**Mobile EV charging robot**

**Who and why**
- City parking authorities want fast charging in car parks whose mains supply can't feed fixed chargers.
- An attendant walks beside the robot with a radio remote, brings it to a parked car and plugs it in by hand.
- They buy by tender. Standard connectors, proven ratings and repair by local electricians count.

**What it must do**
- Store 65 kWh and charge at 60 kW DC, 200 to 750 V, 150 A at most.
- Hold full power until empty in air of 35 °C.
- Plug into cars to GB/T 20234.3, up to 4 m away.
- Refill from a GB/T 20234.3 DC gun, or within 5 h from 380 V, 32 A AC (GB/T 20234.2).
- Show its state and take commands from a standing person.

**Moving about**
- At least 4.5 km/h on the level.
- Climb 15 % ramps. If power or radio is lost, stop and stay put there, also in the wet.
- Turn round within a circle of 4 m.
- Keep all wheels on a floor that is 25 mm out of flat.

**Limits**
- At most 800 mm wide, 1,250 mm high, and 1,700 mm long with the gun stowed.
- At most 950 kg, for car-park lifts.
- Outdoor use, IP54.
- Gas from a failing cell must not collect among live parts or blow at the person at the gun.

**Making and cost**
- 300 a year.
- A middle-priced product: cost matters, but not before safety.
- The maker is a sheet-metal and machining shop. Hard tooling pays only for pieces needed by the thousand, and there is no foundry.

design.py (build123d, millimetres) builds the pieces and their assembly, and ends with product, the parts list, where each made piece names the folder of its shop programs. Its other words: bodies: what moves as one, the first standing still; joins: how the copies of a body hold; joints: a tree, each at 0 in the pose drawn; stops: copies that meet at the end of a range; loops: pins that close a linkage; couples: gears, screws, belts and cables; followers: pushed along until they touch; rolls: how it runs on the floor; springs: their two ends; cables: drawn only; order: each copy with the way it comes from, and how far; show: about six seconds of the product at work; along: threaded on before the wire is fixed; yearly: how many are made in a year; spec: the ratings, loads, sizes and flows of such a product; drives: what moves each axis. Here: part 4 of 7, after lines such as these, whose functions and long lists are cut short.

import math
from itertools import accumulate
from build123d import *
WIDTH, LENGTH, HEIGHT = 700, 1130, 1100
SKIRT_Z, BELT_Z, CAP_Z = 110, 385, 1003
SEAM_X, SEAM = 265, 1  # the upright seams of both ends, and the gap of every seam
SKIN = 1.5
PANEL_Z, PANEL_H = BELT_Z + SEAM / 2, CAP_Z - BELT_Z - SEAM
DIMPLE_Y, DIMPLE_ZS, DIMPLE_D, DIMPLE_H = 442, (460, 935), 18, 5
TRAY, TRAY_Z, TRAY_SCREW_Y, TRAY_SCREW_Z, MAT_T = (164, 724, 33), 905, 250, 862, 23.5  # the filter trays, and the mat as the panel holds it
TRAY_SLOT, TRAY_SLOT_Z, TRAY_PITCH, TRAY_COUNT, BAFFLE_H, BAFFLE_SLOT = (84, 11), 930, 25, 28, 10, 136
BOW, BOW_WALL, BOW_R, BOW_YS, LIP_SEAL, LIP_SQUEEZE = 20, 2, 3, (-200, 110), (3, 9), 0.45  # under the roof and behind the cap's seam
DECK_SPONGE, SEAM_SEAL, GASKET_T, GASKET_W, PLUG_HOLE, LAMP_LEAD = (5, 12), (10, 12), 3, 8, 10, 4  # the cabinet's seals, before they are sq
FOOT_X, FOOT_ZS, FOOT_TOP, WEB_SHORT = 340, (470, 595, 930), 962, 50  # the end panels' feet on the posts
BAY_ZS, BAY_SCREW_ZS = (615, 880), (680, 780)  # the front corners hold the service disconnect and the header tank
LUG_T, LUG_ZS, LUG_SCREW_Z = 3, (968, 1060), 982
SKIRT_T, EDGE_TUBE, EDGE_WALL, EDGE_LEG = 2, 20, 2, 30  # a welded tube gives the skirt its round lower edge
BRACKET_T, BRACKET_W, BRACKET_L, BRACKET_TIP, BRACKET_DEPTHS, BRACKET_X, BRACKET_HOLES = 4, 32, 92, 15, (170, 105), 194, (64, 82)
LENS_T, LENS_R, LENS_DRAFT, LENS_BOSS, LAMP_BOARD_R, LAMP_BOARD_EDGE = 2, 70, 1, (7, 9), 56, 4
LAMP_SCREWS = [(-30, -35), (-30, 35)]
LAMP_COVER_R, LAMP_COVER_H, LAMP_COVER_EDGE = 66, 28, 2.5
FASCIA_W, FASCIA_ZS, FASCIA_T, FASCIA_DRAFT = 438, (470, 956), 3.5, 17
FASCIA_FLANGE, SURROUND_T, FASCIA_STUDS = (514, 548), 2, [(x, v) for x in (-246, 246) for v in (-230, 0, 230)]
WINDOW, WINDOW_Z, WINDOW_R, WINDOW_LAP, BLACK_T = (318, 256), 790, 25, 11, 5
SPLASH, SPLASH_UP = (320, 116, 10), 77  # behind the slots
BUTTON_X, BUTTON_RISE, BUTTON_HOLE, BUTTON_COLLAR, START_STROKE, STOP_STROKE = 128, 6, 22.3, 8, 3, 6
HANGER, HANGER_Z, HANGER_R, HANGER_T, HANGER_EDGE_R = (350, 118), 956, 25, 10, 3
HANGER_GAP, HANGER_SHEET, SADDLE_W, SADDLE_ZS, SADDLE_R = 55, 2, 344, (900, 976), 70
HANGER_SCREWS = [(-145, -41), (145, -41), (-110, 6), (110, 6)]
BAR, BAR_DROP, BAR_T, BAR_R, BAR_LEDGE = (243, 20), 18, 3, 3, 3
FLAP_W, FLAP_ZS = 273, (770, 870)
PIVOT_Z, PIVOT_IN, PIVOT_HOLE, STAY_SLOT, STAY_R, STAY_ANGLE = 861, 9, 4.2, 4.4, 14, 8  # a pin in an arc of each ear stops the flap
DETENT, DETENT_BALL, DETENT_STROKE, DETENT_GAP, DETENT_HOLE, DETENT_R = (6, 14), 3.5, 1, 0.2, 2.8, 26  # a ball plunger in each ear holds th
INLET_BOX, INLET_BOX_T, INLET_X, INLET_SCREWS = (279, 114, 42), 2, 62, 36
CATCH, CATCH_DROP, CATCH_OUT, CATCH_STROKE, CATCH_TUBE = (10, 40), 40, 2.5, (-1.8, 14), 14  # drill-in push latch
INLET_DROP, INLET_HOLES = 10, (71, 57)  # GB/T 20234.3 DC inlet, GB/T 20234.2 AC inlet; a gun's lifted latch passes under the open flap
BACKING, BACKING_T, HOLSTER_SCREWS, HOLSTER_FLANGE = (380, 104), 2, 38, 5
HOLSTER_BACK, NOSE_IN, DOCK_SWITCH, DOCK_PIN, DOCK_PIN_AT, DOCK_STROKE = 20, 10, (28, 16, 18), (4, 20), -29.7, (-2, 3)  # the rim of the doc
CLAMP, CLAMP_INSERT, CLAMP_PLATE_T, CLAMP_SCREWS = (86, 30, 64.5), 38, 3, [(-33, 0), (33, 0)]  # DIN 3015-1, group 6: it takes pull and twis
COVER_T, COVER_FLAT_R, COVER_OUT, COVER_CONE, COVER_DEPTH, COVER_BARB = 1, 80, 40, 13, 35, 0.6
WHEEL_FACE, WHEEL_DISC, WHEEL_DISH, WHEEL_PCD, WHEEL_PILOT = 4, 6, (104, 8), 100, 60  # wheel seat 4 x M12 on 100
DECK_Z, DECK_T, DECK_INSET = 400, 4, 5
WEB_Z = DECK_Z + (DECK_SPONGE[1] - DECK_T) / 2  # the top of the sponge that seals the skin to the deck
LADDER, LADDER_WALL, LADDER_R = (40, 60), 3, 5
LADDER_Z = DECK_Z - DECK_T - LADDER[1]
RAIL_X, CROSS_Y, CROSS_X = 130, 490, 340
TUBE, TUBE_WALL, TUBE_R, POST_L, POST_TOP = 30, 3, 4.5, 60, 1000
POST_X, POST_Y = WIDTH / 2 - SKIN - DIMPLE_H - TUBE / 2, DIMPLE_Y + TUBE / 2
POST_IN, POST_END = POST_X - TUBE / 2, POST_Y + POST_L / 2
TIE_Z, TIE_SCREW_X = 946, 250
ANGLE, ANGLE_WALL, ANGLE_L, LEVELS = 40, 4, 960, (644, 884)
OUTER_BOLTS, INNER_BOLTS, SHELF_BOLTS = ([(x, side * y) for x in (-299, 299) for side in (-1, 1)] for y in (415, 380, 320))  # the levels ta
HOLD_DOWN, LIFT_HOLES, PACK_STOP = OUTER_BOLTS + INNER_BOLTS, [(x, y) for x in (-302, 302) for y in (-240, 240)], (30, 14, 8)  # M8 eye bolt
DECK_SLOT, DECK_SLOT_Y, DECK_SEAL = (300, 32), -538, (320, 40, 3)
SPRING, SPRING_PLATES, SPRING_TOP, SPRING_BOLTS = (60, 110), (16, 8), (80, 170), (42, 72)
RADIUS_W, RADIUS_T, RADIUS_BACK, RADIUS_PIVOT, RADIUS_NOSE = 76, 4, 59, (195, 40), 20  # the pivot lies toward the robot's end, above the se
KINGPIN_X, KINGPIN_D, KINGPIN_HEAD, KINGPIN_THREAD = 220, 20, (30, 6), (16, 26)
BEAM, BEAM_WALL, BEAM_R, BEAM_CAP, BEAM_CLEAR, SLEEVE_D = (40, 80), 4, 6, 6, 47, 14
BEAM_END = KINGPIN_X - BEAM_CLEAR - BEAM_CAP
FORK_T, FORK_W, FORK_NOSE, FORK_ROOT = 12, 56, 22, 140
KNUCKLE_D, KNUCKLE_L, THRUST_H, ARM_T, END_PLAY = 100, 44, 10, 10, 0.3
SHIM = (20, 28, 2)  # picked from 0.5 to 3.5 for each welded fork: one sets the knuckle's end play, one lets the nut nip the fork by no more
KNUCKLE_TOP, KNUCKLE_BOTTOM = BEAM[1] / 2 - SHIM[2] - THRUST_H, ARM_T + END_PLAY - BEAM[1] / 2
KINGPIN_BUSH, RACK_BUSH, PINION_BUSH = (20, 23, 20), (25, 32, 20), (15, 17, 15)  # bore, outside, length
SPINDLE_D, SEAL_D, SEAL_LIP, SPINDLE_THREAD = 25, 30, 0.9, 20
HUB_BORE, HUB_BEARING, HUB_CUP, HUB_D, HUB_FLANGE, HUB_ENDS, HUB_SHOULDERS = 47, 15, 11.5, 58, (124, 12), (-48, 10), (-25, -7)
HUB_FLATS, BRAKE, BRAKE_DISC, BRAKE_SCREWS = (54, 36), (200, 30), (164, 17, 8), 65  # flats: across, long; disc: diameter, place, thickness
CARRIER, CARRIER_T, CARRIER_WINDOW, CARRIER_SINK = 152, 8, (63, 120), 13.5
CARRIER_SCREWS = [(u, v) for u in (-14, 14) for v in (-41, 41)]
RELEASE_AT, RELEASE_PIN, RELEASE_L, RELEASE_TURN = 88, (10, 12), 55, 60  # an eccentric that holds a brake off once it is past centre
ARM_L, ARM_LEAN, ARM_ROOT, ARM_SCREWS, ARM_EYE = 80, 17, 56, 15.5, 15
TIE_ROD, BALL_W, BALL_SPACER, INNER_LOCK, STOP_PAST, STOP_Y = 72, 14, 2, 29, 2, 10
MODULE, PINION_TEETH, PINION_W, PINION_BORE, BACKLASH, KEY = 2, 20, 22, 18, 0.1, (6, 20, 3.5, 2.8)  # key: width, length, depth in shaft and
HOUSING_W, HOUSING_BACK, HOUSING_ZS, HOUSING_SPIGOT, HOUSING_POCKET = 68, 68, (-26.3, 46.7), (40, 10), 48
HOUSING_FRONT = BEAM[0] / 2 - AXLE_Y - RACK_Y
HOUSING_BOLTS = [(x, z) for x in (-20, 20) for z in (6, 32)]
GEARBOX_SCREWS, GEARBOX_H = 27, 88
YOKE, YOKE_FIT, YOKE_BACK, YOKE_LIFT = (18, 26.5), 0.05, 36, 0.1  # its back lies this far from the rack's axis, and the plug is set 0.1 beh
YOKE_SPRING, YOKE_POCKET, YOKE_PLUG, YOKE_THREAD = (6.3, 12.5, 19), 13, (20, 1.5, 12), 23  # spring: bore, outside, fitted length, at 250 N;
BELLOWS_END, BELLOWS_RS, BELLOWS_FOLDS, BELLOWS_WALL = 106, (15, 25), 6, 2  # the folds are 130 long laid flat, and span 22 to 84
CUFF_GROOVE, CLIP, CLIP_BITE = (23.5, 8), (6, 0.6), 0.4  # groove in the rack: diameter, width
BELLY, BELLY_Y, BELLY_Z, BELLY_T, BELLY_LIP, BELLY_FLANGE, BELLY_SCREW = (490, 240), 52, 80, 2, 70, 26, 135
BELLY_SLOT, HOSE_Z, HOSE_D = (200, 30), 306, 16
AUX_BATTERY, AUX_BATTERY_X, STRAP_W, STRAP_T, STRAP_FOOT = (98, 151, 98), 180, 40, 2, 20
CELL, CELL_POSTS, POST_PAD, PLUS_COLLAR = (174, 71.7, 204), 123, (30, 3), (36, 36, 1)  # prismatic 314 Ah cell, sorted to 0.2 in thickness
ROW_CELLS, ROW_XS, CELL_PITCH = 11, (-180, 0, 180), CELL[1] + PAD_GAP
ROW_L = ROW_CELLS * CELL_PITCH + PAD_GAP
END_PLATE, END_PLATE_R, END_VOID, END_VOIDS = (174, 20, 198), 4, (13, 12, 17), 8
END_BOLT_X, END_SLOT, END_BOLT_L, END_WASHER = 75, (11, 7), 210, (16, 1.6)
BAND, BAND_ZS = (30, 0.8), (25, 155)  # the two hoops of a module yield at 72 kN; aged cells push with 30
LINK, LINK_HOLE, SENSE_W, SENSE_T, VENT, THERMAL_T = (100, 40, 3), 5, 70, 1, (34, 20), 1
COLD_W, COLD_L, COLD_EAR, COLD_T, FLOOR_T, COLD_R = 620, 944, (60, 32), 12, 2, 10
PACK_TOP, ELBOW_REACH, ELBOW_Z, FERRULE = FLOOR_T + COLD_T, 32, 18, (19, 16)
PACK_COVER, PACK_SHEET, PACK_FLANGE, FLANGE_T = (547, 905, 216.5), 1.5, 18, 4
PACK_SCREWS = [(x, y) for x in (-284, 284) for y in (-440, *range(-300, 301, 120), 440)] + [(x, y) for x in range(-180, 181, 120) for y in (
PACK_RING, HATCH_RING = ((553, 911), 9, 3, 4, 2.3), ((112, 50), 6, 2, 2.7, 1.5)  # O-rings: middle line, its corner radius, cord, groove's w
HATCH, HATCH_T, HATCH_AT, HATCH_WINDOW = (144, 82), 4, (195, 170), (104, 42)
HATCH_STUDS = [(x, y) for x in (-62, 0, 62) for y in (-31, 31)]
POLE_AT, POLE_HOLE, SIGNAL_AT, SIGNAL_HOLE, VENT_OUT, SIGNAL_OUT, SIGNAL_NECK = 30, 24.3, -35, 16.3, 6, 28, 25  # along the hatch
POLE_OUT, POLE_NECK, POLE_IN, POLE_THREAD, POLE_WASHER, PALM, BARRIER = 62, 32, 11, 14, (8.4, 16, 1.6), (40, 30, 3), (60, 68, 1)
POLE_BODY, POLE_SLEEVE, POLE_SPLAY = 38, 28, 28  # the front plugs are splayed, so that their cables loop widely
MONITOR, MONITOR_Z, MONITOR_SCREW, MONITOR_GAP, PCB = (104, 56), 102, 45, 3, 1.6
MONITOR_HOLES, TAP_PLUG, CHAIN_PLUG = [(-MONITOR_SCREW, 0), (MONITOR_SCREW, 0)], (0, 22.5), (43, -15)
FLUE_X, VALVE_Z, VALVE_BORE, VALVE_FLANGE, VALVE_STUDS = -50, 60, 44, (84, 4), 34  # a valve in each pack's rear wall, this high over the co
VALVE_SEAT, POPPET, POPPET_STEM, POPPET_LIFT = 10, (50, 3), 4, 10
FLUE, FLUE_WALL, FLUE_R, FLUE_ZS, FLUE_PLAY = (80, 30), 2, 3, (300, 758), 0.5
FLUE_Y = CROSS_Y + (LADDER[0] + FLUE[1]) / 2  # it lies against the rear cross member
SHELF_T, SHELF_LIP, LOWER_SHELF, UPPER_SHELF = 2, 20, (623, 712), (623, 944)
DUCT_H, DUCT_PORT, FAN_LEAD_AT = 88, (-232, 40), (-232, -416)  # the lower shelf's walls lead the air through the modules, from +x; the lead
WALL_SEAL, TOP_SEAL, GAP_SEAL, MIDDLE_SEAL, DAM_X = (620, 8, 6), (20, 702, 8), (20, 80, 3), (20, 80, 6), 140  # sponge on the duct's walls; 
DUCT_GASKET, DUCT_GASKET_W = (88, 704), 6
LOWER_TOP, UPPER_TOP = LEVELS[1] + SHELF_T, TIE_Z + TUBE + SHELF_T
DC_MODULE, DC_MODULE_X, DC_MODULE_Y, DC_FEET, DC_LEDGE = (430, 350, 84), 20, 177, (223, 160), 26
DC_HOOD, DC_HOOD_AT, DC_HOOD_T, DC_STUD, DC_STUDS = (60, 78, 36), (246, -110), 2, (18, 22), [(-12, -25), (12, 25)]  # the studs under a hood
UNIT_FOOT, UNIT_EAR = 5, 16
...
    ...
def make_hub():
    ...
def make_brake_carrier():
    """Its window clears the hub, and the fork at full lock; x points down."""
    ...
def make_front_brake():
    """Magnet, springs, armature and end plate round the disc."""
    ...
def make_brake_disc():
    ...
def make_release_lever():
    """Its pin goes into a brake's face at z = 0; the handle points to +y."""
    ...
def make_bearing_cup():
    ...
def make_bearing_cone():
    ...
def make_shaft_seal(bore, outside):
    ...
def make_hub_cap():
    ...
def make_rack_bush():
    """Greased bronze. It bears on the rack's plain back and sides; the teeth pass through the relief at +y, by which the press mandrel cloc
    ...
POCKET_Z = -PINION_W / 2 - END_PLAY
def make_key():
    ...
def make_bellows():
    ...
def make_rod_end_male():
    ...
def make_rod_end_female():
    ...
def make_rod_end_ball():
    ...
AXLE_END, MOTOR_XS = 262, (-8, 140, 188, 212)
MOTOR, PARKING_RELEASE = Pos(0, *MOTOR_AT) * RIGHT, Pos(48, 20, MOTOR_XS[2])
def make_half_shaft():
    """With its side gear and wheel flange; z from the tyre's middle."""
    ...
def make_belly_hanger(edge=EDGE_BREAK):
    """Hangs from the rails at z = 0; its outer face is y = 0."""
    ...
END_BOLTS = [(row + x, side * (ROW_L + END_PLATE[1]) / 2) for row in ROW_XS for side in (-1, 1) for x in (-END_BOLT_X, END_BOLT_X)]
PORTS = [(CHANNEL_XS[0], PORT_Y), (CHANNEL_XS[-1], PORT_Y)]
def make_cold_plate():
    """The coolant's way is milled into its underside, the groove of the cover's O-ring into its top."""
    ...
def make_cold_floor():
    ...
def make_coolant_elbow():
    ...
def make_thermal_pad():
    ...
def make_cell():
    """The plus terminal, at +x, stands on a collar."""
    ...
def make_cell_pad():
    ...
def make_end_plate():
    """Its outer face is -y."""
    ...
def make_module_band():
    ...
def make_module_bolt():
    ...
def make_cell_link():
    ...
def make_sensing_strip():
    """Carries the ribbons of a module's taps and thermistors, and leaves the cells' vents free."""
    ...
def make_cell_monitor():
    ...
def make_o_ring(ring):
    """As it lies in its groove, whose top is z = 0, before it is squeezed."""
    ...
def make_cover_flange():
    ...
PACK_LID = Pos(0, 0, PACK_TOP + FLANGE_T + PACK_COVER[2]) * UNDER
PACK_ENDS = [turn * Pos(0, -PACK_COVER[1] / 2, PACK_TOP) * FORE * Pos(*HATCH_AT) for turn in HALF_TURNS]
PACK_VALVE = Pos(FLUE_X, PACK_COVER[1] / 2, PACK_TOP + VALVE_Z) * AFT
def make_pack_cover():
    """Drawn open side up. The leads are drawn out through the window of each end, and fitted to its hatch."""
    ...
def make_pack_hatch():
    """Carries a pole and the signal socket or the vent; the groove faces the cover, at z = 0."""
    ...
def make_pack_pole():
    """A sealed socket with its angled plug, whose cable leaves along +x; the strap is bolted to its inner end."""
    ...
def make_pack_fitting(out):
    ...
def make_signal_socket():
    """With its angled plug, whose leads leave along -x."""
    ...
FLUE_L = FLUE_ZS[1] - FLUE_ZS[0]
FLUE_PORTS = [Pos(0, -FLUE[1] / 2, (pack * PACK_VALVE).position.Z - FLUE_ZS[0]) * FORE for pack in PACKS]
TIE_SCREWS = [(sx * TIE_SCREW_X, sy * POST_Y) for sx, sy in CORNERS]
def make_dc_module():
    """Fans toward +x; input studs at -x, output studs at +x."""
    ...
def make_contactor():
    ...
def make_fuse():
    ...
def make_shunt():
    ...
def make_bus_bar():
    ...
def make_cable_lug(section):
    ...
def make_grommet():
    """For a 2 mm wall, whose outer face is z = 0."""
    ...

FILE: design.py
CONTROL_SCREWS = [(x, TIE_Z + TUBE / 2 - CONTROL_Z) for x in TIE_HOLES[::2]]
STANDOFFS = [(CONTROLLER_AT[0] + x, CONTROLLER_AT[1] + y) for x, y in CONTROLLER_HOLES]


def make_control_plate():
    with BuildPart() as plate:
        extrude(channel(CONTROL_PLATE[0], CONTROL_LIP, SHELF_T), CONTROL_PLATE[1] / 2, both=True)
        extrude(rounded(CONTROL_PLATE, 8, at=(CONTROL_NOTCH[0] + CONTROL_PLATE[0] / 2, CONTROL_NOTCH[1] - CONTROL_PLATE[1] / 2)), CONTROL_LIP, mode=Mode.SUBTRACT)
        holes(at_height(CONTROL_SCREWS, SHELF_T), CLEAR[6], SHELF_T)
        holes(at_height(CONTROL_NUTS, SHELF_T), CLINCH[5][0], SHELF_T)
        holes(at_height(STANDOFFS, SHELF_T), STANDOFF[0], SHELF_T)
    return plate.part


def make_controller():
    with BuildPart() as board:
        extrude(rounded(CONTROLLER, 3), PCB)
        holes(at_height(CONTROLLER_HOLES, PCB), 3.2, PCB)
    return board.part


# ---- Standard screws; the head bears on z = 0 ----
def shank(d, length, start=0.0):
    return [(0, -length), (d / 2 - 0.6, -length), (d / 2, 0.6 - length), (d / 2, start)]


def make_cap_screw(d, length):
    head, key = {3: (5.5, 2.5), 4: (7, 3), 5: (8.5, 4), 6: (10, 5), 8: (13, 6), 10: (16, 8)}[d]
    with BuildPart() as screw:
        turn_profile([*shank(d, length), (head / 2, 0), (head / 2, 0.9 * d), (0.45 * head, d), (0, d)])
        extrude(hexagon(key, d), -0.55 * d, mode=Mode.SUBTRACT)
    return screw.part


def make_button_screw(d, length):
    head, high, key = {5: (9.5, 2.75, 3), 6: (10.5, 3.3, 4)}[d]
    with BuildPart() as screw:
        turn_profile([*shank(d, length), (head / 2, 0), (head / 2, 0.15 * high), (0.45 * head, 0.4 * high), (0.24 * head, high), (0, high)])
        extrude(hexagon(key, high), -0.6 * high, mode=Mode.SUBTRACT)
    return screw.part


def make_countersunk_screw(d, length):
    with BuildPart() as screw:
        turn_profile([*shank(d, length, -0.62 * d), (1.12 * d, 0), (0, 0)])
        extrude(hexagon(0.625 * d), -0.44 * d, mode=Mode.SUBTRACT)
    return screw.part


def make_pan_screw(d, length):
    head, high = {2.9: (5.5, 2.4), 4.8: (9.1, 4)}[d]
    with BuildPart() as screw:
        turn_profile([*shank(d, length), (head / 2, 0), (head / 2, high / 2), (0.3 * head, high), (0, high)])
        with Locations(Pos(0, 0, high), Pos(0, 0, high) * Rot(0, 0, 90)):
            Box(head / 2, head / 8, 0.6 * high, align=DOWN, mode=Mode.SUBTRACT)
    return screw.part


def make_hex_bolt(d, length):
    with BuildPart() as bolt:
        turn_profile([*shank(d, length), (0, 0)])
        extrude(hexagon(HEXAGON[d]), HEX_HEAD[d])
    return bolt.part


def make_nylon_nut(d):
    steel, high = {10: (8.4, 11.4), 16: (14.8, 19.6)}[d]
    with BuildPart() as nut:
        extrude(hexagon(HEXAGON[d]), steel)
        turn_profile([(0, steel), (0.47 * HEXAGON[d], steel), (0.4 * HEXAGON[d], high), (0, high)])
        holes([(0, 0, high)], d, high)
    return nut.part


def make_flange_nut(d):
    with BuildPart() as nut:
        extrude(hexagon(HEXAGON[d]), d)
        Cylinder({5: 11.8, 8: 17.9}[d] / 2, 1, align=UP)
        holes([(0, 0, d)], d, d)
    return nut.part


def make_clinch_stud(length):
    with BuildPart() as stud:
        Cylinder(2.5, length, align=UP)
    return stud.part


def make_clinch_nut(d):
    hole, body, high = CLINCH[d]
    with BuildPart() as nut:
        turn_profile([(d / 2, -0.9), (hole / 2, -0.9), (hole / 2, 0), (body / 2, 0), (body / 2, high), (d / 2, high)])
    return nut.part


def make_rivet_nut(d):
    hole, length = RIVET_NUT[d]
    with BuildPart() as nut:  # its flush head and the collar that folds out behind the wall are left off
        turn_profile([(d / 2 + 0.6, 0), (hole / 2, 0), (hole / 2, 0.4 - length), (hole / 2 - 0.4, -length), (d / 2, -length), (d / 2, d + 0.5 - length), (d / 2 + 0.6, d + 0.5 - length)])
    return nut.part


def make_earth_tab():
    with BuildPart() as tab:
        extrude(strip([(0, TAB_H), (0, 0), (12, 0)], 0.8, 0.8, Plane.XZ), 6.3 / 2, both=True)
    return tab.part


# ---- Where each copy stands ----
def within(frames, *places):
    return [frame * place for frame in frames for place in places]


def on(points, z, way=Location()):
    return [Pos(x, y, z) * way for x, y in points]


def spread(by_host):
    return [place for places in by_host.values() for place in places]


LADDER_MID, FORK_OUT = LADDER_Z + LADDER[1] / 2, BEAM[1] / 2 + FORK_T
BEAM_ENDS = [FRONT_AXLE * Rot(0, turn, 0) * Pos(BEAM_END, 0, 0) * Plane.YZ.location for turn in (0, 180)]
STOP_ANGLE = math.radians(INNER_LOCK + STOP_PAST)
STOP_OUT = KINGPIN_X - BEAM_END - HEX_HEAD[8] - (KNUCKLE_L / 2 + (STOP_Y + HEXAGON[8] / math.sqrt(3)) * math.sin(STOP_ANGLE)) / math.cos(STOP_ANGLE)
HUB_BEARINGS = within(WHEELS[:2], Pos(0, 0, HUB_SHOULDERS[0]) * UNDER, Pos(0, 0, HUB_SHOULDERS[1]))
GEARBOX, ROD_BALLS = PINION * Pos(0, 0, HOUSING_ZS[1]), within(ROD_PINS, Pos(0, 0, BALL_SPACER + BALL_W / 2))
AXLE_ENDS = [REAR_AXLE * way * Pos(0, 0, AXLE_END) for way in (RIGHT, LEFT)]
AUX, UNDER_DECK, ON_SHELF = BELLY_FLOOR * Pos(AUX_BATTERY_X, 0, 0), Pos(0, 0, DECK_Z - DECK_T), Pos(0, 0, UPPER_TOP)
ELBOWS = [place * Rot(0, 0, turn) for place, turn in zip(within(PACKS, *on(PORTS, PACK_TOP)), (-45, 180, -150, 180))]
CELL_LINKS = [Pos(x - (-1) ** (row + k) * CELL_POSTS / 2, y + CELL_PITCH / 2, PACK_TOP + LINK_Z) * Rot(0, 0, 90) for row, x in enumerate(ROW_XS) for k, y in enumerate(CELL_YS[:-1])]
ROW_LINKS = [Pos(ROW_XS[k] / 2, CELL_YS[k], PACK_TOP + LINK_Z) for k in (0, -1)]
HATCHES, POLE_TURNS = within(BLOCKS, *PACK_ENDS), (180, 180 + POLE_SPLAY, 180 - POLE_SPLAY, 90)  # the way of each plug's cable: lower pack, upper pack; minus, plus
POLES = [hatch * Pos(POLE_AT, 0, HATCH_T) * Rot(0, 0, turn) for hatch, turn in zip(HATCHES, POLE_TURNS)]
POLE_ENDS = within(HATCHES, Pos(POLE_AT, 0, HATCH_T - POLE_IN) * UNDER)
VALVES, FLUE_FOOT = within(PACKS, PACK_VALVE), Pos(FLUE_X, FLUE_Y, FLUE_ZS[0])
SWITCH, TERMINALS = ON_SHELF * Pos(0, SWITCH_BOX_Y, 0), SWITCH_FLOOR * Pos(0, 0, TERMINAL_H)
HOODS = [Pos(DC_MODULE_X + sx * DC_HOOD_AT[0], sy * DC_MODULE_Y + DC_HOOD_AT[1], LOWER_TOP + DC_LEDGE) * HALF_TURNS[sy < 0] for sx, sy in CORNERS]
DAM = Pos(DAM_X, 0, LOWER_TOP + DC_MODULE[2] / 2)
STUD_YS = [CONTACTOR_Y - CONTACTOR_STUDS, CONTACTOR_Y + CONTACTOR_STUDS, FUSE_Y - FUSE_STUDS, FUSE_Y + FUSE_STUDS]
LUGS = [TERMINALS * Pos(x, STUD_YS[3]) for x in LANE_XS] + [TERMINALS * Pos(x, STUD_YS[0], rise) * HALF_TURNS[1] for x, rise in zip(LANE_XS, BRIDGED)]
LUGS_OF = {size: [place for place, section in zip(LUGS, LUG_SECTIONS) if section == size] for size in LUG_SIZES}
SENSED = {0: 1, 1: 1, 4: 1, 5: -1}  # the lanes that have a fused tap, and the side on which it hangs
TAP_FUSES = [TERMINALS * Pos(LANE_XS[k], STUD_YS[2], BUS_BAR[2]) * HALF_TURNS[side < 0] for k, side in SENSED.items()]
CONTROLLER_SEAT = CONTROLS * Pos(*CONTROLLER_AT, STANDOFF[1] - SHELF_T)
BUTTONS = [FACE * Pos(side * BUTTON_X, BUTTON_RISE, 0) for side in (-1, 1)]
INLETS = [INLET_FLOOR * Pos(side * INLET_X, -INLET_DROP, INLET_BOX_T) for side in (1, -1)]
CATCH_PLACE, DRIVER_EARS = INLET_FLOOR * Pos(0, -CATCH_DROP, CATCH_SEAT), within([UNDER_DECK], *ear_places(DECK_UNITS))
CLAMP_AT = BACKING_AT * CLAMP_SEAT
DETENTS = within(within([INLET_FLOOR], *DETENT_SEATS), Pos(0, 0, (FLAP_W - INLET_BOX[0]) / 2 + DETENT_GAP) * UNDER)
EARTH_SEATS = [HALF_TURNS[1] * Pos(x, -POST_Y - TUBE / 2, TIE_Z + TUBE / 2) * FORE for x in TIE_HOLES]
SIDE_SEATS = within(SIDES, *within(DIMPLES, Pos(0, 0, -DIMPLE_H - SKIN)))
FOOT_SEATS, LUG_SEATS = (within(HALF_TURNS, *[Pos(side * POST_X, -POST_END, z) * FORE for side in (-1, 1) for z in zs]) for zs in (FOOT_ZS, [LUG_SCREW_Z]))
BRACKET_SEATS = on([(0, y) for y in BRACKET_HOLES], 0, UNDER)
BAY_SEATS = [Pos(side * POST_X, -POST_END, z) * FORE for side in (1, -1) for z in BAY_SCREW_ZS]
RIVETED = {
    "Post": SIDE_SEATS + FOOT_SEATS + LUG_SEATS + BAY_SEATS,
    "Top tie": on(TIE_SCREWS, TIE_Z + TUBE) + within([CONTROLS], *on(CONTROL_SCREWS, -SHELF_T)) + EARTH_SEATS,
    "Rail": on([(sx * RAIL_X, BELLY_Y + sy * BELLY_SCREW) for sx, sy in CORNERS], LADDER_Z, UNDER),
    "Cross member": within(BRACKETS, *BRACKET_SEATS),
    "Outrigger": within(INFILL_BRACKETS, *BRACKET_SEATS),
    "Pack rail": within(TRAYS, *on([(TRAY_Z - TRAY_SCREW_Z, side * TRAY_SCREW_Y) for side in (-1, 1)], 0)),
}
HEAVY_RIVETED = {"Deck": on(OUTER_BOLTS, DECK_Z), "Pack rail": on(INNER_BOLTS, LEVELS[0]) + on(SHELF_BOLTS, LEVELS[1])}
POST_BACK, WEB_TAB = POST_L / 2 - POST_Y, Pos(SEAM_X - SEAM / 2 - SKIN, -530, 420) * LEFT
SKIN_TABS = {"Side panel": within(HALF_TURNS, Pos(WIDTH / 2 - SKIN, -380, 560) * LEFT), "Front panel": [WEB_TAB], "Rear panel": [HALF_TURNS[1] * WEB_TAB], "Roof bow": [Pos(POST_X - 6, BOW_YS[0], HEIGHT - SKIN - BOW) * UNDER]}
FRAME_TABS = within(HALF_TURNS, Pos(POST_X - 6, POST_BACK, 600) * AFT) + within(HALF_TURNS, Pos(POST_IN, -POST_Y - 12, 520) * LEFT) + [Pos(POST_X - 6, POST_BACK, 985) * AFT]
LAMP_BACK = LENS_T + LENS_BOSS[1] + PCB

PLACES = {
    # Frame
    "Rail": [Pos(side * RAIL_X, 0, LADDER_MID) for side in (1, -1)],
    "Cross member": [turn * Pos(0, -CROSS_Y, LADDER_MID) for turn in HALF_TURNS],
    "Outrigger": [turn * Pos(OUTRIGGER_X, 0, LADDER_MID) for turn in HALF_TURNS],
    "Deck": [Pos(0, 0, DECK_Z)],
    "Deck seal": [UNDER_DECK * Pos(0, DECK_SLOT_Y, 0)],
    "Spring pad": within(SPRINGS, Pos(0, 0, SPRING_H)),
    "Post": [Pos(sx * POST_X, sy * POST_Y, DECK_Z) * HALF_TURNS[sy > 0] for sx, sy in CORNERS],
    "Sill": within(HALF_TURNS, Pos(POST_X, 0, DECK_Z + TUBE / 2)),
    "Top tie": within(HALF_TURNS, Pos(0, -POST_Y, TIE_Z + TUBE / 2)),
    "Pack rail": within(HALF_TURNS, *[Pos(POST_IN, 0, z) * Rot(0, 180, 0) for z in LEVELS]),
    "Pack stop": within(PACKS, *[Pos(side * (COLD_W - PACK_STOP[0] - COLD_R) / 2, COLD_L / 2 + PACK_STOP[2], 0) * FORE for side in (-1, 1)]),
    "Rivet nut": spread(RIVETED),
    "Heavy rivet nut": spread(HEAVY_RIVETED),
    "Frame tab": FRAME_TABS,
    # Suspension
    "Arm hanger": [Pos(pivot.position) for pivot in PIVOTS],
    "Hanger eye": PIVOTS,
    "Arm bush": PIVOTS,
    "Radius arm": within(SPRINGS, Pos(0, 0, -RADIUS_T)),
    "Pivot bolt": within(PIVOTS, Pos(0, 0, RADIUS_W / 2)),
    "Pivot nut": within(PIVOTS, Pos(0, 0, -RADIUS_W / 2) * UNDER),
    "Spring foot": SPRINGS,
    "Spring rubber": SPRINGS,
    "Spring head": SPRINGS,
    "Spring bolt": within(SPRINGS, *[Pos(0, side * SPRING_BOLTS[1], SPRING_H - SPRING_PLATES[1]) * UNDER for side in (-1, 1)]),
    "Axle bolt": within(SPRINGS, *[Pos(0, side * SPRING_BOLTS[0], -FORK_T - RADIUS_T) * UNDER for side in (-1, 1)]),
    # Front axle
    "Front beam": [FRONT_AXLE],
    "Beam sleeve": [RACK * Pos(x, HOUSING_FRONT, z) * FORE for x, z in HOUSING_BOLTS],
    "Beam cap": BEAM_ENDS,
    "Upper fork": within(KNUCKLES, Pos(0, 0, BEAM[1] / 2)),
    "Lower fork": within(KNUCKLES, Pos(0, 0, -FORK_OUT)),
    "Tow eye": [FRONT_AXLE * Pos(-FORK_T / 2, 0, 0) * Plane.YZ.location],
    "Stop screw": within(BEAM_ENDS, Pos(STOP_Y, 0, STOP_OUT)),
    "Stop nut": within(BEAM_ENDS, Pos(STOP_Y, 0, BEAM_CAP)),
    "Knuckle": KNUCKLES,

    "Kingpin bush": within(KNUCKLES, Pos(0, 0, KNUCKLE_TOP - KINGPIN_BUSH[2]), Pos(0, 0, KNUCKLE_BOTTOM + KINGPIN_BUSH[2]) * UNDER),
    "Thrust seat": within(KNUCKLES, Pos(0, 0, KNUCKLE_TOP)),
    "Thrust washer": within(KNUCKLES, Pos(0, 0, KNUCKLE_TOP + THRUST_H / 2)),
    "Kingpin shim": within(KNUCKLES, Pos(0, 0, KNUCKLE_TOP + THRUST_H), Pos(0, 0, -FORK_OUT) * UNDER),
    "Kingpin": within(KNUCKLES, Pos(0, 0, FORK_OUT)),
    "Kingpin washer": within(KNUCKLES, Pos(0, 0, -FORK_OUT - SHIM[2]) * UNDER),
    "Kingpin nut": within(KNUCKLES, Pos(0, 0, -FORK_OUT - SHIM[2] - WASHER_T) * UNDER),
    "Steering arm right": [KNUCKLES[0] * Pos(0, 0, KNUCKLE_BOTTOM)],
    "Steering arm left": [KNUCKLES[1] * Pos(0, 0, KNUCKLE_BOTTOM)],
    "Arm screw": within(KNUCKLES, *on(square(ARM_SCREWS), KNUCKLE_BOTTOM - ARM_T, UNDER)),
    "Brake carrier": CARRIERS,
    "Carrier screw": within(CARRIERS, *on(CARRIER_SCREWS, CARRIER_T)),
    "Front brake": BRAKES,
    "Brake disc": BRAKES,
    "Release lever": within(BRAKES, Pos(RELEASE_AT, 0, 0) * UNDER),
    "Brake screw": within(BRAKES, *on(square(BRAKE_SCREWS), BRAKE[1])),
    "Hub": WHEELS[:2],
    "Bearing cup": HUB_BEARINGS,
    "Bearing cone": HUB_BEARINGS,
    "Hub seal": within(WHEELS[:2], Pos(0, 0, HUB_ENDS[0])),
    "Spindle washer": within(WHEELS[:2], Pos(0, 0, HUB_SHOULDERS[1] + HUB_BEARING)),
    "Spindle nut": within(WHEELS[:2], Pos(0, 0, HUB_SHOULDERS[1] + HUB_BEARING + WASHER_T)),
    "Hub cap": within(WHEELS[:2], Pos(0, 0, HUB_ENDS[1])),
    # Steering
    "Rack housing": [RACK],
    "Housing bolt": [RACK * Pos(x, HOUSING_FRONT - BEAM[0], z) * FORE for x, z in HOUSING_BOLTS],
    "Rack bush": [RACK * way * Pos(0, 0, HOUSING_W / 2 + HOUSING_SPIGOT[1] - RACK_BUSH[2]) for way in (RIGHT, LEFT)],
    "Pinion bush": [PINION * Pos(0, 0, POCKET_Z) * UNDER],
    "Rack": [RACK],
    "Rack yoke": [RACK * Pos(0, -YOKE_BACK, 0) * AFT],
    "Yoke spring": [RACK * Pos(0, -YOKE_BACK - YOKE_LIFT, 0) * AFT],
    "Yoke plug": [RACK * Pos(0, -YOKE_BACK - YOKE_LIFT - YOKE_PLUG[2], 0) * FORE],
    "Bellows": [RACK * way * Pos(0, 0, HOUSING_W / 2) for way in (RIGHT, LEFT)],
    "Housing clip": [RACK * way * Pos(0, 0, (HOUSING_W + HOUSING_SPIGOT[1]) / 2) for way in (RIGHT, LEFT)],
    "Rack clip": [RACK * way * Pos(0, 0, BELLOWS_END - CUFF_GROOVE[1] / 2) for way in (RIGHT, LEFT)],
    "Pinion": [PINION],
    "Pinion key": [PINION * Pos(PINION_BORE / 2 - KEY[2], 0, 0) * RIGHT],
    "Steering motor": [GEARBOX],
    "Steering shaft": [PINION],
    "Gearbox screw": within([GEARBOX], *on(square(GEARBOX_SCREWS), GEARBOX_H)),
    "Ball spacer": ROD_PINS,
    "Inner rod end": ROD_BALLS[::2],
    "Inner ball": ROD_BALLS[::2],
    "Outer rod end": ROD_BALLS[1::2],
    "Outer ball": ROD_BALLS[1::2],
    "Toe nut": within(ROD_BALLS[1::2], Pos(-43, 0, 0) * LEFT * Rot(0, 0, 90)),
    "Ball bolt": within(ROD_PINS, Pos(0, 0, BALL_SPACER + BALL_W)),
    # Rear axle and wheels
    "Transaxle": [REAR_AXLE],
    "Half shaft": WHEELS[2:],
    "Axle bearing outer": within(AXLE_ENDS, Pos(0, 0, -24)),
    "Axle bearing inner": within(AXLE_ENDS, Pos(0, 0, -24)),
    "Axle seal": within(AXLE_ENDS, UNDER),
    "Traction motor": [REAR_AXLE * MOTOR],
    "Parking brake": [REAR_AXLE * MOTOR],
    "Parking lever": [REAR_AXLE * MOTOR * PARKING_RELEASE],
    "Motor encoder": [REAR_AXLE * MOTOR],
    "Tyre": WHEELS,
    "Rim": WHEELS,
    "Wheel bolt": within(WHEELS, *on(plan(WHEEL_BOLTS), WHEEL_FACE + WHEEL_DISC)),
    "Wheel cover": within(WHEELS, Pos(0, 0, COVER_OUT) * UNDER),
    # Belly
    "Belly tray": [BELLY_FLOOR * Pos(0, 0, -BELLY_T)],
    "Belly nut": within([BELLY_FLOOR], *on(BELLY_NUTS, -BELLY_T, UNDER)),
    "Belly hanger": [Pos(0, BELLY_Y, LADDER_Z) * turn * Pos(0, -BELLY[1] / 2, 0) for turn in HALF_TURNS],
    "Edge guard": [Pos(0, BELLY_Y - BELLY[1] / 2, HOSE_Z) * FORE],
    "Belly screw": within(RIVETED["Rail"], Pos(0, 0, BELLY_T)),
    "Chiller": [BELLY_FLOOR * UNITS["Chiller"][3]],
    "Auxiliary battery": [AUX],
    "Battery strap": [AUX],
    "Belly unit screw": within([BELLY_FLOOR], *ear_places(BELLY_UNITS)) + within([AUX], *on(STRAP_SCREWS, STRAP_T)),
    "Traction driver": [UNDER_DECK * UNITS["Traction driver"][3]],
    "Steering driver": [UNDER_DECK * UNITS["Steering driver"][3]],
    "Brake chopper": [UNDER_DECK * UNITS["Brake chopper"][3]],
    "Driver stud": within(DRIVER_EARS, Pos(0, 0, -UNIT_FOOT - DECK_T)),
    "Driver nut": DRIVER_EARS,
    # Battery packs
    "Cold floor": PACKS,
    "Cold plate": within(PACKS, Pos(0, 0, FLOOR_T)),
    "Coolant elbow": ELBOWS,
    "Thermal pad": ROWS,
    "Cell": within(ROWS, *[Pos(0, y, THERMAL_T) * HALF_TURNS[1 - k % 2] for k, y in enumerate(CELL_YS)]),
    "Cell pad": within(ROWS, *[Pos(0, (k - ROW_CELLS / 2) * CELL_PITCH, THERMAL_T + CELL[2] / 2) * FORE for k in range(ROW_CELLS + 1)]),
    "End plate": within(ROWS, *within(HALF_TURNS, Pos(0, -(ROW_L + END_PLATE[1]) / 2, 0))),
    "Module band": within(ROWS, *[Pos(0, 0, z) for z in BAND_ZS]),
    "Module bolt": within(PACKS, *on(END_BOLTS, PACK_TOP + END_PLATE[2] + END_WASHER[1])),
    "Cell link": within(BLOCKS, *CELL_LINKS),
    "Row link": within(BLOCKS, *ROW_LINKS),
    "Sensing strip": within(ROWS, Pos(0, 0, THERMAL_T + CELL[2])),
    "Pole barrier": within(PACKS, *within(HALF_TURNS, Pos(HATCH_AT[0] + POLE_AT, -ROW_L / 2 - END_PLATE[1] - BAND[1], PACK_TOP + END_PLATE[2] - BARRIER[1] / 2) * FORE)),
    "Lid pad": within(PACKS, *[Pos(x / 2, 0, PACK_TOP + THERMAL_T + CELL[2]) for x in ROW_XS[::2]]),
    "Monitor spacer": within(MONITORS, *on(MONITOR_HOLES, 0)),
    "Cell monitor": within(MONITORS, Pos(0, 0, MONITOR_GAP)),
    "Monitor screw": within(MONITORS, *on(MONITOR_HOLES, MONITOR_GAP + PCB)),
    "Pack ring": within(PACKS, Pos(0, 0, PACK_TOP)),
    "Cover flange": within(PACKS, Pos(0, 0, PACK_TOP)),
    "Pack cover": within(PACKS, PACK_LID),
    "Lid liner": within(PACKS, PACK_LID * Pos(0, 0, PACK_SHEET)),
    "Cover screw": within(PACKS, *on(PACK_SCREWS, PACK_TOP + FLANGE_T)),
    "Hatch stud": within(HATCHES, *on(HATCH_STUDS, -PACK_SHEET)),
    "Pack hatch": HATCHES,
    "Hatch ring": within(HATCHES, UNDER),
    "Hatch nut": within(HATCHES, *on(HATCH_STUDS, HATCH_T)),
    "Pack pole": POLES[1::2],
    "Minus pole": POLES[::2],
    "Pole nut": within(HATCHES, Pos(POLE_AT, 0, 0) * UNDER),
    "Strap palm": POLE_ENDS,
    "Pole washer": within(POLE_ENDS, Pos(0, 0, PALM[2])),
    "Pole bolt": within(POLE_ENDS, Pos(0, 0, PALM[2] + POLE_WASHER[2])),
    "Signal socket": within(HATCHES[::2], Pos(SIGNAL_AT, 0, HATCH_T)),
    "Pack vent": within(HATCHES[1::2], Pos(SIGNAL_AT, 0, HATCH_T)),
    "Fitting nut": within(HATCHES, Pos(SIGNAL_AT, 0, 0) * UNDER),
    "Pack bolt": [pack * place for pack, bolts in zip(PACKS, (OUTER_BOLTS, INNER_BOLTS)) for place in on(bolts, PACK_TOP)],
    # Power electronics
    "Lower shelf": [Pos(0, 0, LEVELS[1])],
    "Module nut": on(DC_SCREWS, LEVELS[1], UNDER),
    "Fan plate": [FAN_WALL],
    "Exhaust fan": within([FAN_WALL], *FAN_SEATS),
    "Fan screw": within(within([FAN_WALL], *FAN_HOLES), Pos(0, 0, -SKIN) * UNDER),
    "Fan plate nut": within(within([FAN_WALL], *FAN_PLATE_HOLES), Pos(0, 0, -SKIN) * UNDER),
    "Fan plate screw": within(within([FAN_WALL], *FAN_PLATE_HOLES), Pos(0, 0, SHELF_T)),
    "Shelf bolt": on(SHELF_BOLTS, LOWER_TOP),
    "Charging module": [Pos(DC_MODULE_X, side * DC_MODULE_Y, LOWER_TOP) for side in (-1, 1)],
    "Module screw": on(DC_SCREWS, LOWER_TOP + UNIT_FOOT),
    "Gap seal": [DAM * turn * Pos(0, -DC_MODULE_Y - DC_MODULE[1] / 2) * FORE for turn in HALF_TURNS],
    "Middle seal": [DAM * Pos(0, DC_MODULE[1] / 2 - DC_MODULE_Y) * AFT],
    "Front output hood": [HOODS[0]],
    "Front input hood": [HOODS[1]],
    "Rear output hood": [HOODS[2]],
    "Rear input hood": [HOODS[3]],
    "Upper shelf": [Pos(0, 0, UPPER_TOP - SHELF_T)],
    "Shelf nut": on(SHELF_NUTS, UPPER_TOP - SHELF_T, UNDER),
    "Wall seal": on([(0, side * (DUCT_IN + SHELF_T / 2)) for side in (-1, 1)], UPPER_TOP - SHELF_T, UNDER),
    "Top seal": on([(DAM_X, 0)], UPPER_TOP - SHELF_T, UNDER),
    "Shelf screw": on(TIE_SCREWS, UPPER_TOP),
    "Rectifier": [ON_SHELF * UNITS["Rectifier"][3]],
    "Traction converter": [ON_SHELF * UNITS["Traction converter"][3]],
    "Control converter": [ON_SHELF * UNITS["Control converter"][3]],
    "Fire module": [ON_SHELF * UNITS["Fire module"][3]],
    "Smoke detector": [ON_SHELF * UNITS["Smoke detector"][3]],
    "Insulation monitor": [ON_SHELF * UNITS["Insulation monitor"][3]],
    "Precharge unit": [ON_SHELF * UNITS["Precharge unit"][3]],
    "Branch fuse box": [ON_SHELF * UNITS["Branch fuse box"][3]],
    "Gun supply": [ON_SHELF * UNITS["Gun supply"][3]],
    "Refill link unit": [ON_SHELF * UNITS["Refill link unit"][3]],
    "Remote receiver": [ON_SHELF * UNITS["Remote receiver"][3]],
    "Unit screw": within([ON_SHELF], *ear_places(UPPER_UNITS)),
    "Air hood": within([ON_SHELF], *AIR_HOODS),
    "Hood screw": within([ON_SHELF], *AIR_HOOD_SEATS),
    "Switch box": [SWITCH],
    "Grommet": within([SWITCH], *SWITCH_HOLES) + on([*SHELF_HOLES, FAN_LEAD_AT], UPPER_TOP) + [Pos(0, 0, LEVELS[1]) * DUCT_HOLE],
    "Contactor": [SWITCH_FLOOR * Pos(x, CONTACTOR_Y) for x in LANE_XS],
    "Pack fuse": [SWITCH_FLOOR * Pos(LANE_XS[0], FUSE_Y)],
    "Line fuse": [SWITCH_FLOOR * Pos(LANE_XS[k], FUSE_Y) for k in (1, 4)],
    "Shunt": [SWITCH_FLOOR * Pos(LANE_XS[k], FUSE_Y) for k in (2, 3, 5)],
    "Switchgear screw": within([SWITCH_FLOOR], *on(LANE_FEET, UNIT_FOOT)),
    "Bus bar": [TERMINALS * Pos(x, (STUD_YS[1] + STUD_YS[2]) / 2) * Rot(0, 0, 90) for x in LANE_XS] + [TERMINALS * Pos(LANE_XS[k] + LANE_PITCH / 2, STUD_YS[0]) for k in (0, 2)],
    "Cable lug": LUGS_OF[120],
    "Branch lug": LUGS_OF[70],
    "Inlet lug": LUGS_OF[50],
    "Output lug": LUGS_OF[35],
    "Tap fuse": TAP_FUSES,
    "Terminal nut": [place * Pos(0, 0, LUG_SIZES[section][2]) for place, section in zip(LUGS, LUG_SECTIONS)]
                    + [TERMINALS * Pos(x, y, BUS_BAR[2] + TAP_TAG[1] * (k in SENSED and y == STUD_YS[2])) for k, x in enumerate(LANE_XS) for y in STUD_YS[1:3]],
    "Switch lid": [SWITCH * Pos(0, 0, SWITCH_BOX[2] + LID_RISE) * UNDER],
    "Lid nut": within(within([SWITCH], *LID_SCREWS), Pos(0, 0, -SWITCH_T) * UNDER),
    "Lid screw": within(within([SWITCH], *LID_SCREWS), Pos(0, 0, LID_T)),
    "Earth lug": EARTH_SEATS[1:2],
    "Heavy earth lug": EARTH_SEATS[::2],
    "Earth screw": [seat * Pos(0, 0, RING_SIZES[section][1]) for seat, section in zip(EARTH_SEATS, (16, 6, 16))],
    # Controls
    "Control plate": [CONTROLS * Pos(0, 0, -SHELF_T)],
    "Control nut": within([CONTROLS], *on(CONTROL_NUTS, -SHELF_T, UNDER)),
    "Plate screw": within([CONTROLS], *on(CONTROL_SCREWS, 0)),
    "Standoff": within([CONTROLS], *on(STANDOFFS, -SHELF_T)),
    "Controller": [CONTROLLER_SEAT],
    "Controller screw": within([CONTROLLER_SEAT], *on(CONTROLLER_HOLES, PCB)),
    "Charge link unit": [CONTROLS * UNITS["Charge link unit"][3]],
    "Router": [CONTROLS * UNITS["Router"][3]],
    "Safety relay": [CONTROLS * UNITS["Safety relay"][3]],
    "Service disconnect": [DISCONNECT * UNITS["Service disconnect"][3]],
    "Control screw": within([CONTROLS], *ear_places(CONTROL_UNITS)),
    "Disconnect bracket": [DISCONNECT],
    "Disconnect nut": within([DISCONNECT], *on(plan(ear_places(BAY_UNITS)), -LUG_T, UNDER)),
    "Disconnect screw": within([DISCONNECT], *ear_places(BAY_UNITS)),
    "Header tank": [TANK_AT],
    "Bay screw": within(BAY_SEATS[:2], Pos(0, 0, LUG_T)) + within(BAY_SEATS[2:], Pos(0, 0, UNIT_FOOT)),
    # Screen end
    "Front panel": [FRONT * Pos(0, 0, PANEL_Z)],
    "Fascia surround": [FASCIA],
    "Fascia stud": within([FASCIA], *on(FASCIA_STUDS, 0, UNDER)),
    "Fascia gasket": [FASCIA],
    "Fascia": [FASCIA],
    "Fascia nut": within([FASCIA], *on(FASCIA_STUDS, -SURROUND_T - FASCIA_T, UNDER)),
    "Splash guard": [FASCIA_FOOT * Pos(0, SPLASH_UP, -FASCIA_T)],
    "Black panel": [FACE],
    "Display": [FACE],
    "Start button": BUTTONS[:1],
    "Start cap": BUTTONS[:1],
    "Stop button": BUTTONS[1:],
    "Stop head": BUTTONS[1:],
    "Button nut": within(BUTTONS, Pos(0, 0, -BLACK_T) * UNDER),
    # Cable end
    "Rear panel": [REAR * Pos(0, 0, PANEL_Z)],
    "Hanger saddle": [HANGER_FACE],
    "Hanger plate": [HANGER_FACE],
    "Hanger cover": [HANGER_FACE * Pos(0, 0, HANGER_SHEET)],
    "Hanger screw": within([HANGER_FACE], *on(HANGER_SCREWS, 0, UNDER)),
    "Hole plug": within([HANGER_FACE], *on(HANGER_SCREWS, -HANGER_GAP - SKIN, UNDER)),
    "Bar grommet": [HANGER_FACE * Pos(0, -BAR_DROP, -HANGER_GAP - SKIN) * UNDER],
    "LED strip": [HANGER_FACE * Pos(0, -BAR_DROP, HANGER_SHEET)],
    "Light bar": [HANGER_FACE * Pos(0, -BAR_DROP, HANGER_SHEET + HANGER_T - BAR_T)],
    "Inlet box": [INLET_FLOOR],
    "DC inlet": INLETS[:1],
    "AC inlet": INLETS[1:],
    "Inlet screw": within(INLETS, *on(square(INLET_SCREWS), 0)),
    "Catch tube": [INLET_FLOOR * Pos(0, -CATCH_DROP, INLET_BOX_T)],
    "Flap catch": [CATCH_PLACE],
    "Catch plunger": [CATCH_PLACE],
    "Flap": [REAR * Pos(0, 0, PIVOT_Z)],
    "Pin nut": within([INLET_FLOOR], *FLAP_PINS),
    "Flap pin": within(within([INLET_FLOOR], *FLAP_PINS), Pos(0, 0, 2)),
    "Detent nut": within([INLET_FLOOR], *DETENT_SEATS),
    "Detent": DETENTS,
    "Detent ball": within(DETENTS, Pos(0, 0, DETENT_GAP - DETENT_BALL / 2)),
    "Backing plate": [BACKING_AT],
    "Holster": [DOCK],
    "Holster plunger": [DOCK * Pos(0, DOCK_PIN_AT, -NOSE_IN)],
    "Holster stud": within([DOCK], *on(square(HOLSTER_SCREWS), -SKIN, UNDER)),
    "Holster nut": within([DOCK], *on(square(HOLSTER_SCREWS), -SKIN - BACKING_T - HOLSTER_FLANGE, UNDER)),
    "Gland": [GLAND],
    "Gland nut": [GLAND * Pos(0, 0, -SKIN - BACKING_T) * UNDER],
    "Clamp nut": within([CLAMP_AT], *on(CLAMP_SCREWS, -BACKING_T, UNDER)),
    "Clamp half": [CLAMP_AT, CLAMP_AT * Pos(0, 0, CLAMP[2]) * UNDER],
    "Clamp insert": [CLAMP_AT * Pos(0, CLAMP[1] / 2, CLAMP[2] / 2) * FORE],
    "Clamp plate": [CLAMP_AT * Pos(0, 0, CLAMP[2])],
    "Clamp screw": within([CLAMP_AT], *on(CLAMP_SCREWS, CLAMP[2] + CLAMP_PLATE_T)),
    "Gun": [DOCK],
    "Gun latch": [DOCK],
    # Skin
    "End screw": within(FOOT_SEATS, Pos(0, 0, SKIN)),
    "Roof": [Pos(0, 0, HEIGHT - SKIN)],

    "Roof bow": [Pos(0, y, HEIGHT - SKIN - BOW / 2) for y in BOW_YS],
    "Cap band": [Pos(0, 0, CAP_Z + SEAM / 2)],
    "Cap lug": within(HALF_TURNS, *[Pos(side * POST_X, -POST_END - LUG_T / 2, LUG_SCREW_Z) * turn * FORE * Pos(0, 0, -LUG_T / 2) for side, turn in zip((1, -1), HALF_TURNS)]),
    "Cap screw": within(LUG_SEATS, Pos(0, 0, LUG_T)),
    "Side seal": within(SIDES, Pos(0, 0, PANEL_H + SEAM)),
    "End seal": within(ENDS, Pos(0, 0, CAP_Z + SEAM / 2)),
    "Side panel": SIDES,
    "Skin tab": spread(SKIN_TABS),
    "Side sponge": within(SIDES, Pos(0, 0, WEB_Z - PANEL_Z)),
    "End sponge": within(ENDS, Pos(0, 0, WEB_Z)),
    "Seam seal": within(ENDS, *[Pos(0, 0, WEB_Z + SEAM_SEAL_L / 2) * Rot(0, turn, 0) * Pos(SEAM_X - SEAM / 2, 0, 0) for turn in (0, 180)]),
    "Filter tray": TRAYS,
    "Duct gasket": within(TRAYS, Pos(TRAY_Z - LEVELS[1] - DUCT_GASKET_W - DUCT_GASKET[0] / 2, 0)),
    "Tray screw": within(RIVETED["Pack rail"], Pos(0, 0, SKIN)),
    "Filter baffle": within(TRAYS, Pos(0, 0, SKIN + BAFFLE_H) * UNDER),
    "Filter mat": within(TRAYS, Pos(0, 0, SKIN + BAFFLE_H)),
    "Tray gasket": within(TRAYS, Pos(0, 0, WIDTH / 2 - SKIN - POST_IN)),
    "Side screw": within(SIDE_SEATS, Pos(0, 0, SKIN)),
    "Skirt end": within(ENDS, Pos(0, SKIRT_T, SKIRT_FOOT) * FORE),
    "Skirt corner right": within(ENDS, Pos(WIDTH / 2, 0, SKIRT_FOOT)),
    "Skirt corner left": within(ENDS, Pos(-WIDTH / 2, 0, SKIRT_FOOT)),
    "Edge tube": within(ENDS, Pos(0, EDGE_INSET, SKIRT_FOOT)),
    "Skirt bracket right": BRACKETS[1::2],
    "Skirt bracket left": BRACKETS[::2],
    "Infill": INFILLS,
    "Infill bracket": INFILL_BRACKETS,
    "Skirt screw": within(RIVETED["Cross member"] + RIVETED["Outrigger"], Pos(0, 0, BRACKET_T)),
    "Lamp lens": LAMPS,
    "Lamp board": within(LAMPS, Pos(0, 0, LAMP_BACK) * UNDER),
    "Lamp screw": within(LAMPS, *on(LAMP_SCREWS, LAMP_BACK)),
    "Lamp cover": within(LAMPS, Pos(0, 0, LENS_T)),
    "Lamp grommet": within(LAMPS, *on(LAMP_PLUGS, LENS_T + LAMP_COVER_H)),
    # Emergency degassing
    "Valve stud": within(VALVES, *on(square(VALVE_STUDS), -PACK_SHEET)),
    "Degassing valve": VALVES,
    "Valve poppet": within(VALVES, Pos(0, 0, VALVE_SEAT)),
    "Valve ring": VALVES,
    "Valve nut": within(VALVES, *on(square(VALVE_STUDS), VALVE_FLANGE[1])),
    "Flue gasket": within(VALVES, Pos(0, 0, VALVE_FLANGE[1])),
    "Flue": [FLUE_FOOT],
    "Flue socket": within([FLUE_FOOT], *FLUE_PORTS),
    "Flue cap": within([FLUE_FOOT], UNDER, Pos(0, 0, FLUE_L)),
}

if __name__ == "__main__":
    rail, cross_member, outrigger = make_rail(), make_cross_member(), make_outrigger()
    spring_pad, post, sill = make_spring_pad(), make_post(), make_sill()
    top_tie, pack_rail, rivet_nut = make_top_tie(), make_pack_rail(), make_rivet_nut(6)
    heavy_rivet_nut, frame_tab = make_rivet_nut(8), make_earth_tab()
    arm_hanger, hanger_eye, arm_bush = make_arm_hanger(), make_hanger_eye(), make_arm_bush()
    radius_arm, hex_m10x90, pivot_nut = make_radius_arm(), make_hex_bolt(10, 90), make_nylon_nut(10)
    spring_foot, spring_rubber, spring_head = make_spring_foot(), make_spring_rubber(), make_spring_head()
    hex_m10x20, hex_m10x30 = make_hex_bolt(10, 20), make_hex_bolt(10, 30)
    beam_sleeve, beam_cap, upper_fork = make_beam_sleeve(), make_beam_cap(), make_upper_fork()
    lower_fork, hex_m8x16, stop_nut = make_lower_fork(), make_hex_bolt(8, 16), make_lock_nut(8, HEXAGON[8], 4)
    knuckle, kingpin_bush, thrust_seat = make_knuckle(), make_bush(*KINGPIN_BUSH), make_ring(KINGPIN_D + 1, 35, THRUST_H / 2)
    thrust_washer, kingpin, kingpin_washer = make_ring(KINGPIN_D, 35, THRUST_H / 2), make_kingpin(), make_ring(17, 30, WASHER_T)
    kingpin_nut, arm_screw, hub = make_nylon_nut(16), make_countersunk_screw(8, 25), make_hub()
    bearing_cup, bearing_cone, hub_seal = make_bearing_cup(), make_bearing_cone(), make_shaft_seal(SEAL_D, HUB_BORE)
    spindle_washer, spindle_nut, hub_cap = make_ring(21, 37, WASHER_T), make_lock_nut(SPINDLE_THREAD, 30, 10), make_hub_cap()
    cap_m8x55, rack_bush, bellows = make_cap_screw(8, 55), make_rack_bush(), make_bellows()
    pinion_key, cap_m6x100, inner_rod_end = make_key(), make_cap_screw(6, 100), make_rod_end_male()
    inner_ball, outer_rod_end, toe_nut = make_rod_end_ball(), make_rod_end_female(), make_lock_nut(10, HEXAGON[10], 5)
    cap_m10x30, ball_spacer, kingpin_shim = make_cap_screw(10, 30), make_ring(10.5, 20, BALL_SPACER), make_ring(*SHIM)
    brake_carrier, carrier_screw, cap_m6x40 = make_brake_carrier(), make_countersunk_screw(6, 20), make_cap_screw(6, 40)
    front_brake, brake_disc, release_lever = make_front_brake(), make_brake_disc(), make_release_lever()
    half_shaft, axle_bearing_outer, axle_bearing_inner = make_half_shaft(), make_ring(46, 62, 16), make_ring(30, 46, 16)
    axle_seal, tyre, rim = make_shaft_seal(30, 62), make_tyre(), make_rim()
    hex_m12x20, wheel_cover = make_hex_bolt(12, 20), make_wheel_cover()
    belly_nut, belly_hanger, button_m6x16 = make_clinch_nut(5), make_belly_hanger(), make_button_screw(6, 16)
    cap_m5x10, driver_stud, driver_nut = make_cap_screw(5, 10), make_clinch_stud(15), make_flange_nut(5)
    cold_floor, cold_plate, coolant_elbow = make_cold_floor(), make_cold_plate(), make_coolant_elbow()
    thermal_pad, cell, cell_pad = make_thermal_pad(), make_cell(), make_cell_pad()
    end_plate, module_band, module_bolt = make_end_plate(), make_module_band(), make_module_bolt()
    cell_link, sensing_strip, monitor_spacer = make_cell_link(), make_sensing_strip(), make_ring(3.2, 6, MONITOR_GAP)
    cell_monitor, cap_m3x8, pack_ring = make_cell_monitor(), make_cap_screw(3, 8), make_o_ring(PACK_RING)
    cover_flange, pack_cover, cap_m5x12 = make_cover_flange(), make_pack_cover(), make_cap_screw(5, 12)
    hatch_stud, pack_hatch, hatch_ring = make_clinch_stud(12), make_pack_hatch(), make_o_ring(HATCH_RING)
    pack_pole, pole_nut, signal_socket = make_pack_pole(), make_lock_nut(24, 30, 4), make_signal_socket()
    pack_vent, fitting_nut, cap_m8x30 = make_pack_fitting(VENT_OUT), make_lock_nut(16, 19, 2.8), make_cap_screw(8, 30)
    cap_m8x20, charging_module, grommet = make_cap_screw(8, 20), make_dc_module(), make_grommet()
    contactor, pack_fuse, shunt = make_contactor(), make_fuse(), make_shunt()
    bus_bar, cable_lug, terminal_nut = make_bus_bar(), make_cable_lug(120), make_flange_nut(8)
    lid_nut, cap_m4x8 = make_clinch_nut(4), make_cap_screw(4, 8)
    standoff = make_ring(3, *STANDOFF)
    button_nut = make_lock_nut(22, 26, 2.5)
    tapping_screw, cap_m4x10 = make_pan_screw(2.9, 9.5), make_cap_screw(4, 10)
    roof_bow, cap_lug, side_seal = make_roof_bow(), make_cap_lug(), make_side_seal()
    end_seal, side_panel, filter_tray = make_end_seal(), make_side_panel(), make_filter_tray()
    filter_mat, skirt_end, skirt_corner_right = make_filter_mat(), make_skirt_end(), make_skirt_corner_right()
    skirt_corner_left, edge_tube = make_skirt_corner_left(), make_edge_tube()
    skirt_bracket_right, skirt_bracket_left = make_skirt_bracket_right(), make_skirt_bracket_left()
    infill, infill_bracket, lamp_lens = make_infill(), make_infill_bracket(), make_lamp_lens()
    lamp_board, lamp_cover, hole_plug, lead_grommet = make_lamp_board(), make_lamp_cover(), make_hole_plug(), make_hole_plug(LAMP_LEAD)
